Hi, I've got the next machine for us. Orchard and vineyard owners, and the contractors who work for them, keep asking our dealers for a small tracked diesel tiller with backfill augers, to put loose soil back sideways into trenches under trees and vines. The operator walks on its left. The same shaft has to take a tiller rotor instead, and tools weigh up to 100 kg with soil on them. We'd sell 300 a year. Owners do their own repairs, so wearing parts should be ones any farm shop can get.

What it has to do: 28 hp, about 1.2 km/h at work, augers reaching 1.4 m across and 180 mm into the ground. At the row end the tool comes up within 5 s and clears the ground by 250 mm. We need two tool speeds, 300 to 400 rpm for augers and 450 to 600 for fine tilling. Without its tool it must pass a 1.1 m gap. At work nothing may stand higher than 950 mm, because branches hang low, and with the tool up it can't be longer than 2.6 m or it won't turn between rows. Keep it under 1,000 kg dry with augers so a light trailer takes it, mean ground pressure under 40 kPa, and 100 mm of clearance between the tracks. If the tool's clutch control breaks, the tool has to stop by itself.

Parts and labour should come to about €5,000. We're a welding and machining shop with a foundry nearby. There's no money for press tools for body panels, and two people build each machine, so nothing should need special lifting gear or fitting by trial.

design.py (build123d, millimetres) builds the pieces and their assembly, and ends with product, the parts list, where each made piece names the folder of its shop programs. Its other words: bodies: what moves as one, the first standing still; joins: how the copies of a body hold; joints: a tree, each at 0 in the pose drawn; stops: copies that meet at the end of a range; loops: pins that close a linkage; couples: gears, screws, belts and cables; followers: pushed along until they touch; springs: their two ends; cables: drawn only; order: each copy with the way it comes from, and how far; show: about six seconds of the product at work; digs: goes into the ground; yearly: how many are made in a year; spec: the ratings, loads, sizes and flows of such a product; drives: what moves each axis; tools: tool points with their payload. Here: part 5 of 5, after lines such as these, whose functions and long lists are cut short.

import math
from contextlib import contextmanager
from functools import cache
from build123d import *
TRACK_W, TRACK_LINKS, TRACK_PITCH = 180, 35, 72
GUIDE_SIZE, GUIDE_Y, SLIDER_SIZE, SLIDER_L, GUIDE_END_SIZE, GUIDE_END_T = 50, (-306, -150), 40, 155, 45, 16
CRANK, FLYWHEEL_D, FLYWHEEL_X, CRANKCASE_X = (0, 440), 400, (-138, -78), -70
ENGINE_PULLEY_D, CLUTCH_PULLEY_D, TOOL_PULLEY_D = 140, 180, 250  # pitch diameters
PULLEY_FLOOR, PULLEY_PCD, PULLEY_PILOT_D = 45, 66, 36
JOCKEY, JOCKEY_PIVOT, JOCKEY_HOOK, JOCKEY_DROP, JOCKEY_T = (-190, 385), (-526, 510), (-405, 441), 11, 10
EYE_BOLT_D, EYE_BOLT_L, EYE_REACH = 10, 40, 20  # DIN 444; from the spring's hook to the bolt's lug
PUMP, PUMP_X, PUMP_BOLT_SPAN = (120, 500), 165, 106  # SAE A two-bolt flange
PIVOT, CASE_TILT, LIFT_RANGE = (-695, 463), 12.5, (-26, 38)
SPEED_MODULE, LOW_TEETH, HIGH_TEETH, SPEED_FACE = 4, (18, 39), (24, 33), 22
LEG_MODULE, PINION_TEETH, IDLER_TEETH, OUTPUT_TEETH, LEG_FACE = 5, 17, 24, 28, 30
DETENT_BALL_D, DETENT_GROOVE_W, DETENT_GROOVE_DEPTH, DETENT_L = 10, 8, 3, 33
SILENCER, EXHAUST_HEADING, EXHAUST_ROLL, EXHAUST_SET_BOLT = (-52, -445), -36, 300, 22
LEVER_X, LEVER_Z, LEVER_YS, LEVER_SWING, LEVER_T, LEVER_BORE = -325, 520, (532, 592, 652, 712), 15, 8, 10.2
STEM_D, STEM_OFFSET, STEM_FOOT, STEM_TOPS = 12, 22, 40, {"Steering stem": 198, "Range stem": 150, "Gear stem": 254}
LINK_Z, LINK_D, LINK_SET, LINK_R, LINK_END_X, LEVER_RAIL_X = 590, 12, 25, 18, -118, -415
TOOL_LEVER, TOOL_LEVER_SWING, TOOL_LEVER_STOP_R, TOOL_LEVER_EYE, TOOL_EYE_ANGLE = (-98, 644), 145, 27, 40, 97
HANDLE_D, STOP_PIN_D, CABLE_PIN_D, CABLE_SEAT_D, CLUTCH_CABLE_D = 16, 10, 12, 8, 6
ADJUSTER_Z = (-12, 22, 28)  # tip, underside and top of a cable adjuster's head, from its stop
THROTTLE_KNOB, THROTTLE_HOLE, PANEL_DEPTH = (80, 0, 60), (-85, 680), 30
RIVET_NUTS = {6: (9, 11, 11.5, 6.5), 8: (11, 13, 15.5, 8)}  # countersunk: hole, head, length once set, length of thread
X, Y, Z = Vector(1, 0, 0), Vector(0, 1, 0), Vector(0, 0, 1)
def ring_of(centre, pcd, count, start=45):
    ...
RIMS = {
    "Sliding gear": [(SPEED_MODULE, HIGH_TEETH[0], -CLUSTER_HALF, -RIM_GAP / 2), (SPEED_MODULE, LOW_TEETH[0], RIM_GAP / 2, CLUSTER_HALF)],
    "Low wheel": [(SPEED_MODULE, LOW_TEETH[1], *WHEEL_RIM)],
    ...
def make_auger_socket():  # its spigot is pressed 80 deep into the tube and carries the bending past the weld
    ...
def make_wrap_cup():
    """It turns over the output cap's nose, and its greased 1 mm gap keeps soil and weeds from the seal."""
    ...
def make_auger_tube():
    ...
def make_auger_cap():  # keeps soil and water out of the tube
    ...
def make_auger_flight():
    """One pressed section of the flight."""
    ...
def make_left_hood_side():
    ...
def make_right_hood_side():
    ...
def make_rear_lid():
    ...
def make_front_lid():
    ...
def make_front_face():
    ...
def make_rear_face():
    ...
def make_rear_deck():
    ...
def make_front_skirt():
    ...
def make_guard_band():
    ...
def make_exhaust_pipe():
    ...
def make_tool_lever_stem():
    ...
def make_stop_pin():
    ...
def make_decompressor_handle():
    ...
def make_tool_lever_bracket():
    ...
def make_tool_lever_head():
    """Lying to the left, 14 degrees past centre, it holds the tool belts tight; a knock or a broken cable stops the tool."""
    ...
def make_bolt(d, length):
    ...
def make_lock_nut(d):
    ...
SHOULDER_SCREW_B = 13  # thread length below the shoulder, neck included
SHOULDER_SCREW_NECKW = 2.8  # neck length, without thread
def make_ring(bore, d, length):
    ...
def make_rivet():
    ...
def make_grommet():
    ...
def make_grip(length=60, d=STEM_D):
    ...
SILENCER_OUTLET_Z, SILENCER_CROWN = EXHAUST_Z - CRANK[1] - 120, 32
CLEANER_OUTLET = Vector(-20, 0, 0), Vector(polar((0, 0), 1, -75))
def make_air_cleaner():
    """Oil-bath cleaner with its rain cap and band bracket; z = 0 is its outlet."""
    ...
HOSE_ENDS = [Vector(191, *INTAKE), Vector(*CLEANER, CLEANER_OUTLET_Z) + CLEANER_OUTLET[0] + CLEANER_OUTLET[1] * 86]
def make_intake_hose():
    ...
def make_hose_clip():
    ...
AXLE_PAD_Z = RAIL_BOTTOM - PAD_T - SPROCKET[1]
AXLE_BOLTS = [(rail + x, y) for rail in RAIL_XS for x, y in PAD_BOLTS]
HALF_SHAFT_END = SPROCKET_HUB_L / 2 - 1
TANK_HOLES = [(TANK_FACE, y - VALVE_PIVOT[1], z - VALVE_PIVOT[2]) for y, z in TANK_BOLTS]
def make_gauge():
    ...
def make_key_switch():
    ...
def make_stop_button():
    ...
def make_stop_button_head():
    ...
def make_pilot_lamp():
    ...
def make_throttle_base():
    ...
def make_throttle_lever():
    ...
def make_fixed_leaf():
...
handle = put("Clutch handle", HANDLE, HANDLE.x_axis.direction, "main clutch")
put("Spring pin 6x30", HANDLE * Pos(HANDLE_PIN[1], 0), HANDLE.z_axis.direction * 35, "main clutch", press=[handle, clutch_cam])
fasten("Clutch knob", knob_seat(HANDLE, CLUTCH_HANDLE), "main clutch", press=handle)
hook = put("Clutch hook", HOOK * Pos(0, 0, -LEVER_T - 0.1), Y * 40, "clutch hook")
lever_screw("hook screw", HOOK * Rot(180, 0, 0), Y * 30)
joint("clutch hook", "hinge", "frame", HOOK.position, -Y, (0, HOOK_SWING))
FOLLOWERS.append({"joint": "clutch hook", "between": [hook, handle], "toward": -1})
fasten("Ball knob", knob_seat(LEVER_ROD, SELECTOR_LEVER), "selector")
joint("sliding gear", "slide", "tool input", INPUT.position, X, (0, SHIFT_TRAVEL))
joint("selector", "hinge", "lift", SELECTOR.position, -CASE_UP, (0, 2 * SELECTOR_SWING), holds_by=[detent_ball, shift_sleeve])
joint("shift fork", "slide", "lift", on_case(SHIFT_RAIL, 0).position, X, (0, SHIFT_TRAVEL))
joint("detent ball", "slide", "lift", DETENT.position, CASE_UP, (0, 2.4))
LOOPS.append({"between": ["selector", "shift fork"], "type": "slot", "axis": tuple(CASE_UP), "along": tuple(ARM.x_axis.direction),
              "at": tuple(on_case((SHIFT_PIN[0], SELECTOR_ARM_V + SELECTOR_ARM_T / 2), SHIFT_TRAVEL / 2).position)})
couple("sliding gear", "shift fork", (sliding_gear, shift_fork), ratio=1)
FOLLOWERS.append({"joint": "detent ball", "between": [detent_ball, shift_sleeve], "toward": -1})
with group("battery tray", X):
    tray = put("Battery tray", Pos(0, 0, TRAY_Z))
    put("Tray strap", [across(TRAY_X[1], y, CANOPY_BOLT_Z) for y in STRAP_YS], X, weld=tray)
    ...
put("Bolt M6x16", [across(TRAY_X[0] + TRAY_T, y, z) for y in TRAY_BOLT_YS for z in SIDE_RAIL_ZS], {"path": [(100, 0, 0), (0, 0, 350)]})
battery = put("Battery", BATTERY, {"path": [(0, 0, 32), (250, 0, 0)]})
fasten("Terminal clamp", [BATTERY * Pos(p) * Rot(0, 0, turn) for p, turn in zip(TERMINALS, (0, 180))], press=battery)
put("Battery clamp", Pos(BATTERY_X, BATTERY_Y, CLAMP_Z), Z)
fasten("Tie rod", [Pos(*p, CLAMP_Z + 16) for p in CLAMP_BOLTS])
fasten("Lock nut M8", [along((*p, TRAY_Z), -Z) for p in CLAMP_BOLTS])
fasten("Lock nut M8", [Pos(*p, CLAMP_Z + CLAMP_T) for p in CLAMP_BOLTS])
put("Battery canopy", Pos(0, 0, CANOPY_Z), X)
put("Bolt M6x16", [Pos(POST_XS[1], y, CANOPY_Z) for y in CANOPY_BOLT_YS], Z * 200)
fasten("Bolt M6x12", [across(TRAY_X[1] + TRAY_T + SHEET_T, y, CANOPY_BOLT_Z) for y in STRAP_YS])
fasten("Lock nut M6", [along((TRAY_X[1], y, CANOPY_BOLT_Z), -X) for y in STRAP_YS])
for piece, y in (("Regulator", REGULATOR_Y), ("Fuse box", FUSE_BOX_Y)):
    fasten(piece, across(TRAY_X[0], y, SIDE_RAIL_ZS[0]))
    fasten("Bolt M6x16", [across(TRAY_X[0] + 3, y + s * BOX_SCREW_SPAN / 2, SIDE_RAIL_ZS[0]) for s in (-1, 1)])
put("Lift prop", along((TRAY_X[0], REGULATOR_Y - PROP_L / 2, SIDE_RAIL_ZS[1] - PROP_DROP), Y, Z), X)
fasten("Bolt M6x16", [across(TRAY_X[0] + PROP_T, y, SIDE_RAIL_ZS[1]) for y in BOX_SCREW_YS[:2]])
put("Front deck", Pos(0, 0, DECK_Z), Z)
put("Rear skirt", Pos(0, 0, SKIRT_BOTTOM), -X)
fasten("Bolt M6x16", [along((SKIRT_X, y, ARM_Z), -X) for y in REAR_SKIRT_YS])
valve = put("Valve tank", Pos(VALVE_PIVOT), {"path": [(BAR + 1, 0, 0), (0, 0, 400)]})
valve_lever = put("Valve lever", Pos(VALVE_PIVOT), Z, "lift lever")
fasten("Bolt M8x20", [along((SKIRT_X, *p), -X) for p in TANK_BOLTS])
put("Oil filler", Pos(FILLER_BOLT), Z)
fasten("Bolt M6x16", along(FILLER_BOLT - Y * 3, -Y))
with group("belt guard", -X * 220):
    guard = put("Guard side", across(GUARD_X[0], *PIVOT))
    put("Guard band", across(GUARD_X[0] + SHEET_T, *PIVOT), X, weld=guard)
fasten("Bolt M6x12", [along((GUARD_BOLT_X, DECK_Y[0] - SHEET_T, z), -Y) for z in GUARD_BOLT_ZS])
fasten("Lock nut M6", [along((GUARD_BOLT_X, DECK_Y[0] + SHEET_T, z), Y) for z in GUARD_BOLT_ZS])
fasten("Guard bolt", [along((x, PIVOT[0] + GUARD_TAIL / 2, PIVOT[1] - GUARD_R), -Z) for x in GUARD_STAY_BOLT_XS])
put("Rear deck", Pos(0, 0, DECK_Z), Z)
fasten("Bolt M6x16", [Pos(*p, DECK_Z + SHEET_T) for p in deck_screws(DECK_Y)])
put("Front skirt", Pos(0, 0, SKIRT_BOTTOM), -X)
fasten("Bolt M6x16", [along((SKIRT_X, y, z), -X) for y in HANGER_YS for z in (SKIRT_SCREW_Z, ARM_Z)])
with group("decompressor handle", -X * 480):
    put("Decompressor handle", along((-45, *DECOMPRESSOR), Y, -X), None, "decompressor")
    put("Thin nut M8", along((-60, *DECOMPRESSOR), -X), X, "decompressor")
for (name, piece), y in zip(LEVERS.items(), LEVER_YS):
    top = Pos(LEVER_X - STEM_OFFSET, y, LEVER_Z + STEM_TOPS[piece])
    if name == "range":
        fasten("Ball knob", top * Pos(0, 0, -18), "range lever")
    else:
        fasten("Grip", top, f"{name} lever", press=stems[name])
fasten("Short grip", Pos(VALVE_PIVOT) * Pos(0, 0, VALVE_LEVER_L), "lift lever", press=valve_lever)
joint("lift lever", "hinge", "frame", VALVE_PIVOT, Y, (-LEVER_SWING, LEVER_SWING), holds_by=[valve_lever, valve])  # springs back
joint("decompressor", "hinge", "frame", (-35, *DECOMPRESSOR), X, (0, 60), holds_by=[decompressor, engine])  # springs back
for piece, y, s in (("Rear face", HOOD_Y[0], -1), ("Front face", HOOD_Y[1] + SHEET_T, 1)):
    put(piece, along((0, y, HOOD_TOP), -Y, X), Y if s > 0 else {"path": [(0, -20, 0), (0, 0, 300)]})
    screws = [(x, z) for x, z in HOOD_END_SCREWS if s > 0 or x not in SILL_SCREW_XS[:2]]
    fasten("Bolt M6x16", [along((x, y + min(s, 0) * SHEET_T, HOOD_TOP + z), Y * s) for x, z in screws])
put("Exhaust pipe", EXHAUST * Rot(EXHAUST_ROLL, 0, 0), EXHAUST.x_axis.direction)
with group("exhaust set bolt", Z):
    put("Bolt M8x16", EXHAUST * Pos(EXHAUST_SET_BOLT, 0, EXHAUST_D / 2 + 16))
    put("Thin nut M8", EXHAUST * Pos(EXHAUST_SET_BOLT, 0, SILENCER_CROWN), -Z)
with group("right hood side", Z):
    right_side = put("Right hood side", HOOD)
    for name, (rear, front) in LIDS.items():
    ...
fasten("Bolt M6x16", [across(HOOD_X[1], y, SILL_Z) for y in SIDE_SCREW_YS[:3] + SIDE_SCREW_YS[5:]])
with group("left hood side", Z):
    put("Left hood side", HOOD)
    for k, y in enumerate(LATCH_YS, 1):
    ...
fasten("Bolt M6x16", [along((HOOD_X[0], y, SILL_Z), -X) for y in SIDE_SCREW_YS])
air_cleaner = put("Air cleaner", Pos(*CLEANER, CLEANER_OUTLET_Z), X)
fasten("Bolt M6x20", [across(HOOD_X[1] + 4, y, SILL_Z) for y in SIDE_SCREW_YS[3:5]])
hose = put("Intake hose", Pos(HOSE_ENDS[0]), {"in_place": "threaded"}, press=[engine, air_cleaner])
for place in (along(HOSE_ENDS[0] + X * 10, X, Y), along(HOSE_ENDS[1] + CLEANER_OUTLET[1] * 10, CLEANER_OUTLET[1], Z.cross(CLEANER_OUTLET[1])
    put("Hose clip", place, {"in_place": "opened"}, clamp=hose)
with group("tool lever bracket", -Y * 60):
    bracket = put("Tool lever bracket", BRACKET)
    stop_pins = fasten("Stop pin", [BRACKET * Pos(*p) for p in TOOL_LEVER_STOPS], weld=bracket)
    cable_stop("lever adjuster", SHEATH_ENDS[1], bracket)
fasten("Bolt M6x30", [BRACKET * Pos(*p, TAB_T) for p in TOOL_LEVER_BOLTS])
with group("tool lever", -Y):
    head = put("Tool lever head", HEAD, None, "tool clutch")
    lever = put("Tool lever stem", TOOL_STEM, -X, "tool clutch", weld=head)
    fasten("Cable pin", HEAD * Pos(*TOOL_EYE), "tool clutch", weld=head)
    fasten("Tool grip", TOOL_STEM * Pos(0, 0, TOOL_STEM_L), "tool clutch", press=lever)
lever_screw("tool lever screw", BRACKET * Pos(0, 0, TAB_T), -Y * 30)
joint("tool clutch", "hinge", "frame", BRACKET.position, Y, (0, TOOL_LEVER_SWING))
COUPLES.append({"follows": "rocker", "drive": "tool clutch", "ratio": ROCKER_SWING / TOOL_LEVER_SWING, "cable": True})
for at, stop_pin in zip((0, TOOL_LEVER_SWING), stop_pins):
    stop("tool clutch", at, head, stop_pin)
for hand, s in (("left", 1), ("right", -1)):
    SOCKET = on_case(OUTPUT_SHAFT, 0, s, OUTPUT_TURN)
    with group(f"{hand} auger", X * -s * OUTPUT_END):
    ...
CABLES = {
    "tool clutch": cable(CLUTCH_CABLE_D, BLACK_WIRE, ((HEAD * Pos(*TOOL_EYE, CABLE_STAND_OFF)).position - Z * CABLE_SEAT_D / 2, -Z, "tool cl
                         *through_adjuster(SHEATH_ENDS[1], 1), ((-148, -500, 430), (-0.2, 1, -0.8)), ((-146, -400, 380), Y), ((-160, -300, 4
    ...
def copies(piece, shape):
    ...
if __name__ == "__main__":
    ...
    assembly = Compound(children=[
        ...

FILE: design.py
        *copies("Guard band", make_guard_band()),  # Guard band
        *copies("Guard bolt", make_bolt(6, 12)),  # Guard bolt
        *copies("Rear deck", make_rear_deck()),  # Rear deck
        *copies("Front skirt", make_front_skirt()),  # Front skirt
        *copies("Decompressor handle", make_decompressor_handle()),  # Decompressor handle
        *copies("Grip", make_grip()),  # Grip
        *copies("Short grip", make_grip(24)),  # Short grip
        *copies("Rear face", make_rear_face()),  # Rear face
        *copies("Front face", make_front_face()),  # Front face
        *copies("Exhaust pipe", make_exhaust_pipe()),  # Exhaust pipe
        *copies("Right hood side", make_right_hood_side()),  # Right hood side
        *copies("Fixed leaf", make_fixed_leaf()),  # Fixed leaf
        *copies("Lid leaf", make_lid_leaf()),  # Lid leaf
        *copies("Rear lid", make_rear_lid()),  # Rear lid
        *copies("Latch catch", make_latch_catch()),  # Latch catch
        *copies("Rivet", make_rivet()),  # Rivet
        *copies("Front lid", make_front_lid()),  # Front lid
        *copies("Left hood side", make_left_hood_side()),  # Left hood side
        *copies("Latch base", make_latch_base()),  # Latch base
        *copies("Latch lever", make_latch_lever()),  # Latch lever
        *copies("Grommet", make_grommet()),  # Grommet
        *copies("Gauge", make_gauge()),  # Gauge
        *copies("Gauge nut", make_ring(52, 62, 12)),  # Gauge nut
        *copies("Key switch", make_key_switch()),  # Key switch
        *copies("Key switch nut", make_ring(22, 30, 6)),  # Key switch nut
        *copies("Stop button", make_stop_button()),  # Stop button
        *copies("Stop button head", make_stop_button_head()),  # Stop button head
        *copies("Pilot lamp", make_pilot_lamp()),  # Pilot lamp
        *copies("Throttle base", make_throttle_base()),  # Throttle base
        *copies("Throttle lever", make_throttle_lever()),  # Throttle lever
        *copies("Air cleaner", make_air_cleaner()),  # Air cleaner
        *copies("Bolt M6x20", make_bolt(6, 20)),  # Bolt M6x20
        *copies("Intake hose", make_intake_hose()),  # Intake hose
        *copies("Hose clip", make_hose_clip()),  # Hose clip
        *copies("Tool lever bracket", make_tool_lever_bracket()),  # Tool lever bracket
        *copies("Stop pin", make_stop_pin()),  # Stop pin
        *copies("Bolt M6x30", make_bolt(6, 30)),  # Bolt M6x30
        *copies("Tool lever head", make_tool_lever_head()),  # Tool lever head
        *copies("Tool lever stem", make_tool_lever_stem()),  # Tool lever stem
        *copies("Tool grip", make_grip(d=HANDLE_D)),  # Tool grip
        *copies("Auger tube", make_auger_tube()),  # Auger tube
        *copies("Auger socket", make_auger_socket()),  # Auger socket
        *copies("Wrap cup", make_wrap_cup()),  # Wrap cup
        *copies("Auger cap", make_auger_cap()),  # Auger cap
        *copies("Auger flight", make_auger_flight()),  # Auger flight
        *copies("Bolt M12x70", make_bolt(12, 70)),  # Bolt M12x70
        *copies("Lock nut M12", make_lock_nut(12)),  # Lock nut M12
    ])


# ---------------------------------------------------------------- the product

GREEN, BLACK, ZINC, YELLOW_ZINC = "#17a845 paint", "#2b2d32 paint", "zinc steel", "yellow zinc"
S235, S355, DC01 = "mild steel S235", "structural steel S355", "steel DC01"
# Cable pins and cable stops take the coat of whatever they are welded to
MADE = [
    (S235, BLACK, ["Front cross tube", "Rear cross tube", "Riser", "Rail", "Engine bearer", "Axle pad", "Rail horn", "Inner side plate",
                   "Outer side plate", "Beam top", "Beam spacer", "Top roller lug", "Fork arm", "Fork bridge", "Fork slider", "Slider guide",
                   "Guide end", "Jockey stand", "Idler stand", "Case cover", "Cover rail", "Cover cross bar", "Cover rib", "Selector plate",
                   "Selector tower", "Battery tray", "Tray strap", "Battery stop", "Battery clamp", "Cable stop", "Auger cap", "Auger flight",
                   "Rocker stand", "Belt keeper", "Keeper finger", "Belt rest", "Brake shoe", "Tray gusset", "Guard stay"]),
    (S355, BLACK, ["Slope plate", "Ram lug", "Sprocket", "Sprocket hub", "Pedestal ring", "Pedestal web", "Pedestal foot", "Auger socket",
                   "Wrap cup", "Auger tube", "Jockey arm", "Jockey pin", "Jockey boss", "Clutch rocker"]),
    (S235, GREEN, ["Post", "Left post foot", "Right post foot", "Sill", "Bow", "Cross sill", "Front stay", "Side rail", "Deck arm",
                   "Skirt rail", "Skirt hanger", "Tank hanger", "Lever rail", "Lever tab", "Hook tab"]),
    (S355, GREEN, ["Tool lever bracket", "Stop pin"]),
    (DC01, GREEN, ["Left hood side", "Right hood side", "Rear lid", "Front lid", "Front face", "Rear face", "Front deck", "Rear deck",
                   "Front skirt", "Rear skirt", "Guard side", "Guard band", "Battery canopy"]),
    (S355, ZINC, ["Lever arm", "Steering stem", "Range stem", "Gear stem", "Shift link", "Clutch handle", "Decompressor handle",
                  "Selector arm", "Selector hub", "Clutch hook"]),
    (S355, YELLOW_ZINC, ["Tool lever head", "Tool lever stem", "Cable pin"]),
    (S235, "#d42a2a paint", ["Lift prop"]),
    ("steel C45", ZINC, ["Selector lever"]),
    (S355, "steel", ["Shift fork", "Shift sleeve", "Roller spacer", "Idler spacer"]),
    ("steel C45", "steel", ["Shift rail"]),
    ("stainless steel 304", "stainless steel", ["Exhaust pipe"]),
    ("ductile iron", BLACK, ["Left case half", "Right case half", "Track roller", "Idler wheel"]),
    ("cast iron", BLACK, ["Engine pulley", "Tool pulley", "Jockey roller"]),
    ("steel C45", BLACK, ["Trunnion", "Lay cap", "Output cap"]),
    ("steel C45", "blackened steel", ["Roller axle", "Idler axle", "Seal sleeve", "Jockey axle", "Gear pin", "Long gear pin", "Ram pin"]),
    ("alloy steel 42CrMo4", "blackened steel", ["Input shaft", "Lay shaft", "Output shaft"]),
    ("case-hardening steel 16MnCr5", "steel", list(RIMS)),
    ("spring steel", "blackened steel", ["Jockey spring"]),
]
PITCH = {6: 1, 8: 1.25, 10: 1.5, 12: 1.75, 16: 2, 22: 1.5, 52: 2}


def thread(d, start, way, length, male=False):
    return {"male": male, "d": d, "pitch": PITCH[d], "from": tuple(Vector(start)), "to": tuple(Vector(start) + way * length)}


def sold(name, material, finish, grams, **more):
    return {"bought": name, "material": material, "finish": finish, "grams": grams, **more}


# The engine comes with its fuel lines, filter and pump drive, which are left off
DIESEL = "diesel engine ZS1125, one water-cooled cylinder, 20.6 kW at 2200 rpm, with 12 V starter, fuel shut-off solenoid, alternator, tank and silencer"
GEARBOX = "transaxle gearbox, 6 forward and 2 reverse, with clutch pulley, parking brake, steering clutches, brakes and detents"
CYLINDER = "double-acting oil cylinder 50/30, stroke 160, side ports, eyes for 25 mm pins, 180 bar, with a 16 l/min hose-burst valve screwed into its lift port"
VALVE = "hydraulic tank 4 l with strainer and 4/3 hand valve, spring-centred, tandem centre (P open to T, A and B closed), relief 120 bar"
DETENT_UNIT, HINGE, LATCH = "ball plunger M16 x 33, 50 to 110 N", "weld-on stop hinge 60 x 44, opens 105 degrees", "sprung toggle latch 100 x 36, 300 N"
THROTTLE_UNIT, STOP_UNIT = "hand throttle with friction clutch and stop position", "latching emergency engine stop switch 12 V 10 A, low knob"
FASTENERS = [("Bolt M", "ISO4017", "blackened steel"), ("Bolt M6x", "ISO4017", YELLOW_ZINC), ("Bolt M12x70", "ISO4017", ZINC),
             ("Black bolt M", "ISO4017", "blackened steel"), ("Cap screw M", "ISO4762", "blackened steel"),
             ("Lock nut M", "ISO7040", ZINC), ("Thin nut M", "ISO4035", "blackened steel")]
BOUGHT = {
    "Engine": sold(DIESEL, "cast iron", "#1d1e22 paint", 148000, threads=[
        thread(10, (PUMP_X, PUMP[0] + s * PUMP_BOLT_SPAN / 2, PUMP[1] - CRANK[1]), -X, 20) for s in (-1, 1)]),
    "Flywheel": sold(DIESEL, "cast iron", "#8d1c1c paint", 45000, threads=[thread(10, p, -Z, 26) for p in ring_of((0, 0), PULLEY_PCD, 4)]),
    "Fuel tank": sold(DIESEL, "steel", "#8d1c1c paint", 4200),
    "Fuel cap": sold(DIESEL, "steel", "#44474c paint", 200),
    "Lifting eye": sold(DIESEL, "steel", ZINC, 300),
    "Silencer": sold(DIESEL, "steel", ZINC, 2200, threads=[thread(8, (EXHAUST_SET_BOLT, 0, SILENCER_OUTLET_Z + SILENCER_CROWN), -Z, 11)]),
    "Decompressor": sold(DIESEL, "steel", ZINC, 100, threads=[thread(8, (0, 0, 25), -Z, 17)]),
    "Air cleaner": sold("oil-bath air cleaner with rain cap and bracket, 48 mm outlet", "steel", "#36383d paint", 2400),
    "Intake hose": sold("corrugated air hose, 48 mm bore", "TPE", "#e4e4e6 plastic", 450),
    "Hose clip": sold("worm-drive hose clip 50 to 70", "stainless steel", "stainless steel", 25, flexible=True),
    "Transaxle": sold(GEARBOX, "cast iron", "#3a3d42 paint", 66000, threads=[thread(12, (*p, AXLE_PAD_Z), -Z, 22) for p in AXLE_BOLTS]),
    "Half shaft": sold(GEARBOX, "steel", "steel", 10900, threads=[thread(12, (0, 0, HALF_SHAFT_END), -Z, 26)]),
    "Range shaft": sold(GEARBOX, "steel", "steel", 2700),
    "Counter shaft": sold(GEARBOX, "steel", "steel", 2600),
    "Steering shaft": sold(GEARBOX, "steel", "steel", 4800),
    "Clutch pulley": sold(GEARBOX, "cast iron", BLACK, 13000),
    "Clutch cam": sold(GEARBOX, "cast iron", BLACK, 800),
    "Shift rod": sold(GEARBOX, "steel", "chrome", 200, threads=[thread(LINK_D, (0, 0, 18), -Z, 20)]),
    "Rubber track": sold(f"rubber track {TRACK_W} x {TRACK_PITCH} x {TRACK_LINKS}, steel cords and cores", "rubber", "#303134 rubber", 26000, flexible=True),
    "Travel belt": sold("cogged V-belt BX67, 17 x 11", "rubber", "black rubber", 320, flexible=True),
    "Tool belt": sold("cogged V-belt BX79, 17 x 11", "rubber", "black rubber", 370, flexible=True),
    "Ram barrel": sold(CYLINDER, "steel", "#b3182b paint", 3500),
    "Ram rod": sold(CYLINDER, "steel, hard chromed", "chrome", 2440),
    "Gear pump": sold("hydraulic gear pump 3 cm3, SAE A flange, 200 bar", "aluminium", "aluminium", 1600),
    "Valve tank": sold(VALVE, "steel", BLACK, 8200, threads=[thread(8, p, X, 16) for p in TANK_HOLES]),
    "Valve lever": sold(VALVE, "steel", ZINC, 200),
    "Oil filler": sold("remote filler breather with bracket and flexible dipstick, for a 19 mm hose", "PA6", "black plastic", 120),
    "Battery": sold("lead-acid starter battery 12 V 90 Ah, 700 A, case D31", "PP", "black plastic", 22000),
    "Terminal clamp": sold("battery terminal contact for a 25 mm2 lead", "brass", "brass", 55),
    "Regulator": sold("rectifier regulator 12 V 15 A", "aluminium", "black paint", 150),
    "Fuse box": sold("fuse box 12 V with 30 A blade fuse", "PA6", "black plastic", 60),
    "Gauge": sold("water temperature gauge 12 V, 52 mm", "steel", "black plastic", 120, threads=[thread(52, (0, 0, 0), -Z, PANEL_DEPTH, male=True)]),
    "Gauge nut": sold("ring nut for a 52 mm gauge", "PA6", "black plastic", 12, threads=[thread(52, (0, 0, 0), Z, 12)]),
    "Key switch": sold("key start switch 12 V 30 A, 22 mm", "zinc", "chrome", 90, threads=[thread(22, (0, 0, 0), -Z, PANEL_DEPTH, male=True)]),
    "Key switch nut": sold("ring nut for a 22 mm switch", "steel", ZINC, 15, threads=[thread(22, (0, 0, 0), Z, 6)]),
    "Stop button": sold(STOP_UNIT, "PA6", "black plastic", 25, threads=[thread(22, (0, 0, 0), -Z, PANEL_DEPTH, male=True)]),
    "Stop button head": sold(STOP_UNIT, "PA6", "#d42a2a plastic", 8),
    "Pilot lamp": sold("pilot lamp 12 V, 22 mm", "PA6", "black plastic", 18, threads=[thread(22, (0, 0, 0), -Z, PANEL_DEPTH, male=True)]),
    "Throttle base": sold(THROTTLE_UNIT, "PA6", "#34363a plastic", 110),
    "Throttle lever": sold(THROTTLE_UNIT, "steel", "#34363a plastic", 110),
    "Fixed leaf": sold(HINGE, "steel", GREEN, 32),
    "Lid leaf": sold(HINGE, "steel", GREEN, 26),
    "Latch base": sold(LATCH, "steel", YELLOW_ZINC, 35),
    "Latch lever": sold(LATCH, "steel", YELLOW_ZINC, 55),
    "Latch catch": sold("toggle catch plate 33 x 18", "steel", YELLOW_ZINC, 13),
    "Detent body": sold(DETENT_UNIT, "steel", "blackened steel", 32, threads=[thread(16, (0, 0, 0), Z, DETENT_L, male=True)]),
    "Detent ball": sold(DETENT_UNIT, "steel", "chrome", 4),
    "Ball knob": sold("ball knob DIN 319 C40, M12, red", "phenolic plastic", "#d42a2a plastic", 42, threads=[thread(STEM_D, (0, 0, 0), Z, 20)]),
    "Grip": sold("push-on lever grip for 12 mm rod", "TPE", "#d42a2a plastic", 20),
    "Clutch knob": sold("soft push-on ball knob 50 for 16 mm rod, red", "TPE", "#d42a2a plastic", 70),
    "Tool grip": sold("push-on lever grip for 16 mm rod", "TPE", "#d42a2a plastic", 26),
    "Short grip": sold("push-on lever knob for 12 mm rod", "TPE", "#d42a2a plastic", 9),
    "Trunnion bush": sold("flanged self-lubricating bronze bush 75 x 80 x 40, flange 95", "bronze", "bronze", 250),
    "Input seal": sold("rotary shaft seal 30 x 47 x 7, type AS, nbr", "rubber NBR", "black rubber", 14),
    "Selector seal": sold("rotary shaft seal 12 x 22 x 7, type AS, nbr", "rubber NBR", "black rubber", 4),
    "Sealing cap": sold("end cover seal 47 x 7, nbr", "rubber NBR", "black rubber", 16),
    "Output seal": sold("cassette shaft seal 45 x 65 x 15 for mud, with its own running sleeve", "rubber NBR", "black rubber", 70),
    "Wheel seal": sold("rotary shaft seal 35 x 52 x 7, type AS, nbr", "rubber NBR", "black rubber", 16),
    "Flange bolt M16x25": sold("hex flange bolt M16 x 25, class 8.8, DIN 6921", "steel", ZINC, 105, threads=[thread(16, (0, 0, 0), -Z, 25, male=True)]),
    "Guard bolt": sold("hex bolt M6 x 12, class 8.8, with a thread lock patch to DIN 267-28", "steel", YELLOW_ZINC, 4.8,
                       threads=[thread(6, (0, 0, 0), -Z, 12, male=True)]),
    "Breather": sold("oil filler and breather plug M16", "steel", "blackened steel", 40, threads=[thread(16, (0, 0, 0), -Z, 8, male=True)]),
    "Oil plug": sold("oil drain plug M12 with sealing face", "steel", ZINC, 24, threads=[thread(12, (0, 0, 0), -Z, 10, male=True)]),
    "Shaft collar": sold("clamp collar 12 x 24 x 9", "steel", "blackened steel", 23),
    "Shoulder screw": sold("shoulder screw 10 x 10, M8, ISO 7379, 12.9", "alloy steel 12.9", "blackened steel", 20.4,
                           threads=[thread(8, (0, 0, -SHOULDER_SCREW_NECKW), -Z, SHOULDER_SCREW_B - SHOULDER_SCREW_NECKW, male=True)]),
    "Shim ring": sold("shim ring DIN 988 10 x 16 x 1.8", "steel", "steel", 1.7),
    "Large washer M12": sold("large washer ISO 7094 M12, 13.5 x 44 x 4", "steel", "blackened steel", 43),
    "Spring pin 4x24": sold("roll pin ISO 8752 4 x 24", "spring steel", "blackened steel", 1.5),
    "Spring pin 6x30": sold("roll pin ISO 8752 6 x 30", "spring steel", "blackened steel", 4.2),
    "Grommet": sold("cable grommet 7 x 12, for 2 mm sheet", "rubber", "black rubber", 1),
    "Cable adjuster": sold("Bowden cable adjuster M10 x 34", "steel", ZINC, 17, threads=[thread(10, (0, 0, ADJUSTER_Z[0]), Z, 34, male=True)]),
    "Eye bolt": sold("eye bolt DIN 444 M10 x 40, threaded to the eye", "steel", ZINC, 36, threads=[thread(EYE_BOLT_D, (0, 0, EYE_REACH - EYE_BOLT_D), -Z, EYE_BOLT_L - EYE_BOLT_D, male=True)]),
    "Brake lining": sold("woven brake lining 12 x 5, from the roll", "phenolic plastic", "#5a4a38 plastic", 3),
    "Large washer M8": sold("large washer ISO 7093 M8, 8.4 x 24 x 2", "steel", "blackened steel", 6),
    **{f"Hose hanger {d}": sold(f"rubber-lined P-clip for a {d} mm hose, band 15, M6", "steel", ZINC, d) for d in (13, 19)},
    **{f"Rivet nut M{d}": sold(f"countersunk knurled rivet nut M{d}, grip 1.5 to 4.5", "steel", ZINC, d / 2, threads=[thread(d, (0, 0, -length), Z, threaded)])
       for d, (_, _, length, threaded) in RIVET_NUTS.items()},
    "Tie rod": {"bought": "ROD M8x240"},
    "Rivet": {"bought": "RIVET 4x4"},
    "Circlip 52": sold("bore circlip DIN 472 52 x 2", "spring steel", "blackened steel", 8, flexible=True),
    "Circlip 35": sold("shaft circlip DIN 471 35 x 1.5", "spring steel", "blackened steel", 4, flexible=True),
    "Circlip 25": sold("shaft circlip DIN 471 25 x 1.2", "spring steel", "blackened steel", 2, flexible=True),
    **{f"{ring} ring {number}": sold(name, "bearing steel", "steel", grams * share) for ring, share in (("Inner", 0.3), ("Outer", 0.7))
       for number, name, grams in ((6205, "ball bearing 6205-2RS C3", 130), (6206, "ball bearing 6206-2RS C3", 200),
                                   ("NJ2205", "cylindrical roller bearing NJ2205E", 170), (30309, "taper roller bearing 30309", 970))},
    **{name: sold(f"parallel key DIN 6885 A {name[4:]}", "steel C45", "steel", grams)
       for name, grams in (("Key 8x40", 17), ("Key 10x50", 30), ("Key 10x125", 77))},

    **{name: {"bought": f"{standard} {name.split()[-1]}", "finish": finish} for name in PLACES
       for kind, standard, finish in FASTENERS if name.startswith(kind)},
}
PIECES = {name: {"folder": name.lower().replace(" ", "_"), "material": material, "finish": finish} for material, finish, names in MADE for name in names}
PIECES["Guide end"]["threads"] = [thread(16, (0, 0, 0), Z, GUIDE_END_T)]

ENGINE_TORQUE, ENGINE_RPM, EFFICIENCY = 89, 2200, 0.85
TOOL_RATIO = TOOL_PULLEY_D / ENGINE_PULLEY_D * LOW_TEETH[1] / LOW_TEETH[0] * OUTPUT_TEETH / PINION_TEETH
LIFT_TORQUE = 1900
TOOL_TORQUE = round(ENGINE_TORQUE * TOOL_RATIO * EFFICIENCY)

product = {
    "name": "Tracked orchard tiller with backfill augers",
    "yearly": 300,
    "pieces": PIECES | BOUGHT,
    "bodies": BODIES,
    "joins": JOINS,
    "joints": JOINTS,
    "stops": STOPS,
    "loops": LOOPS,
    "couples": COUPLES,
    "followers": FOLLOWERS,
    "springs": [{"copy": "Jockey spring-1", "from": ["jockey arm", tuple(jockey_hook)], "to": ["rocker", tuple(rocker_hook)]}],
    "drives": [
        # The hand valve's closed work ports hold the ram, in place of a brake
        {"joint": "lift", "by": ["Ram barrel-1", "Ram rod-1"], "rated": LIFT_TORQUE, "peak": 2700, "speed": 18, "brake": True},
        # The one engine drives the tracks too, at 1.2 km/h in the working gear; it is listed once
        {"joint": "augers", "by": [engine, "Flywheel-1"], "rated": TOOL_TORQUE, "peak": round(1.1 * TOOL_TORQUE), "speed": round(6 * ENGINE_RPM / TOOL_RATIO)},
    ],
    # 12 V from the battery, 250 A while cranking: "battery plus" (25 mm2) to the starter, back through the engine and "battery minus".
    # 12 V fused at 30 A: "fuse feed" from the starter's stud, "key feed" to the key switch, "start" to the solenoid (25 A).
    # The engine runs only while its fuel solenoid (1 A) is fed: "run" from the key switch to the stop button, and "fuel valve" from there.
    # So the stop button, or the key, stops the engine, and with it tool, tracks and oil pump.
    # Pilot lamp, 0.02 A: "lamp feed" from the gauge's live pin, "lamp earth" to the frame, to which the engine is bolted.
    # Water gauge, 0.2 A: "gauge feed" from the key switch, "sender" to the sender, which the engine earths.
    # Charging, 14 V 15 A: "alternator" (two cores) to the regulator, which its case earths, and "charge" to the fuse box.
    # Oil, 120 bar, 6.6 l/min: "suction" to the pump, "pressure" to the valve, which drains into its tank; "lift" and "lower" to the ram.
    # "filler" runs down to that tank from under the front lid. With the lever let go, the pump's oil returns freely to the tank.
    # Bowden cables: "tool clutch" (3 mm wire) tightens the tool belts; "throttle" works the governor, and cuts the fuel at its stop position.
    "cables": list(CABLES.values()),
    "tools": [{"on": "Output shaft-1", "at": tuple(OUTPUT.position), "payload_kg": 100}],  # the heaviest implement, with soil on it
    "digs": BODIES["augers"] + ["Left case half-1", "Right case half-1"],
    "order": BENCHES[0],
    "show": [
        {"move": {"gear lever": LEVER_SWING, "throttle": 60}, "seconds": 0.5},
        {"move": {"lift lever": -LEVER_SWING, "lift": LIFT_RANGE[0], "augers": -360}, "seconds": 1.5},
        {"move": {"lift lever": LEVER_SWING, "lift": 10, "augers": -1080}, "seconds": 2},
        {"move": {"lift lever": 0, "augers": -2520}, "seconds": 2.5, "steady": True},
        {"move": {"tool clutch": TOOL_LEVER_SWING, "jockey arm": -JOCKEY_DROP}, "seconds": 0.5},
    ],
    "spec": {
        "grams": 865000,
        "volts": 12,
        # Oil, fuel and water run inside bought units and the hoses under "cables", so only the intake air is listed
        "flows": [{"of": "air", "bar": 0, "in": tuple(HOSE_ENDS[1] + CLEANER_OUTLET[1] * 40), "out": tuple(HOSE_ENDS[0] + X * 40), "bore": 42}],
        "work": [{"drive": "lift", "by": "fluid", "out": "lift", "travel": LIFT_RANGE[1] - LIFT_RANGE[0], "newtons": 600e3, "rated": LIFT_TORQUE * 1000}],
    },
}
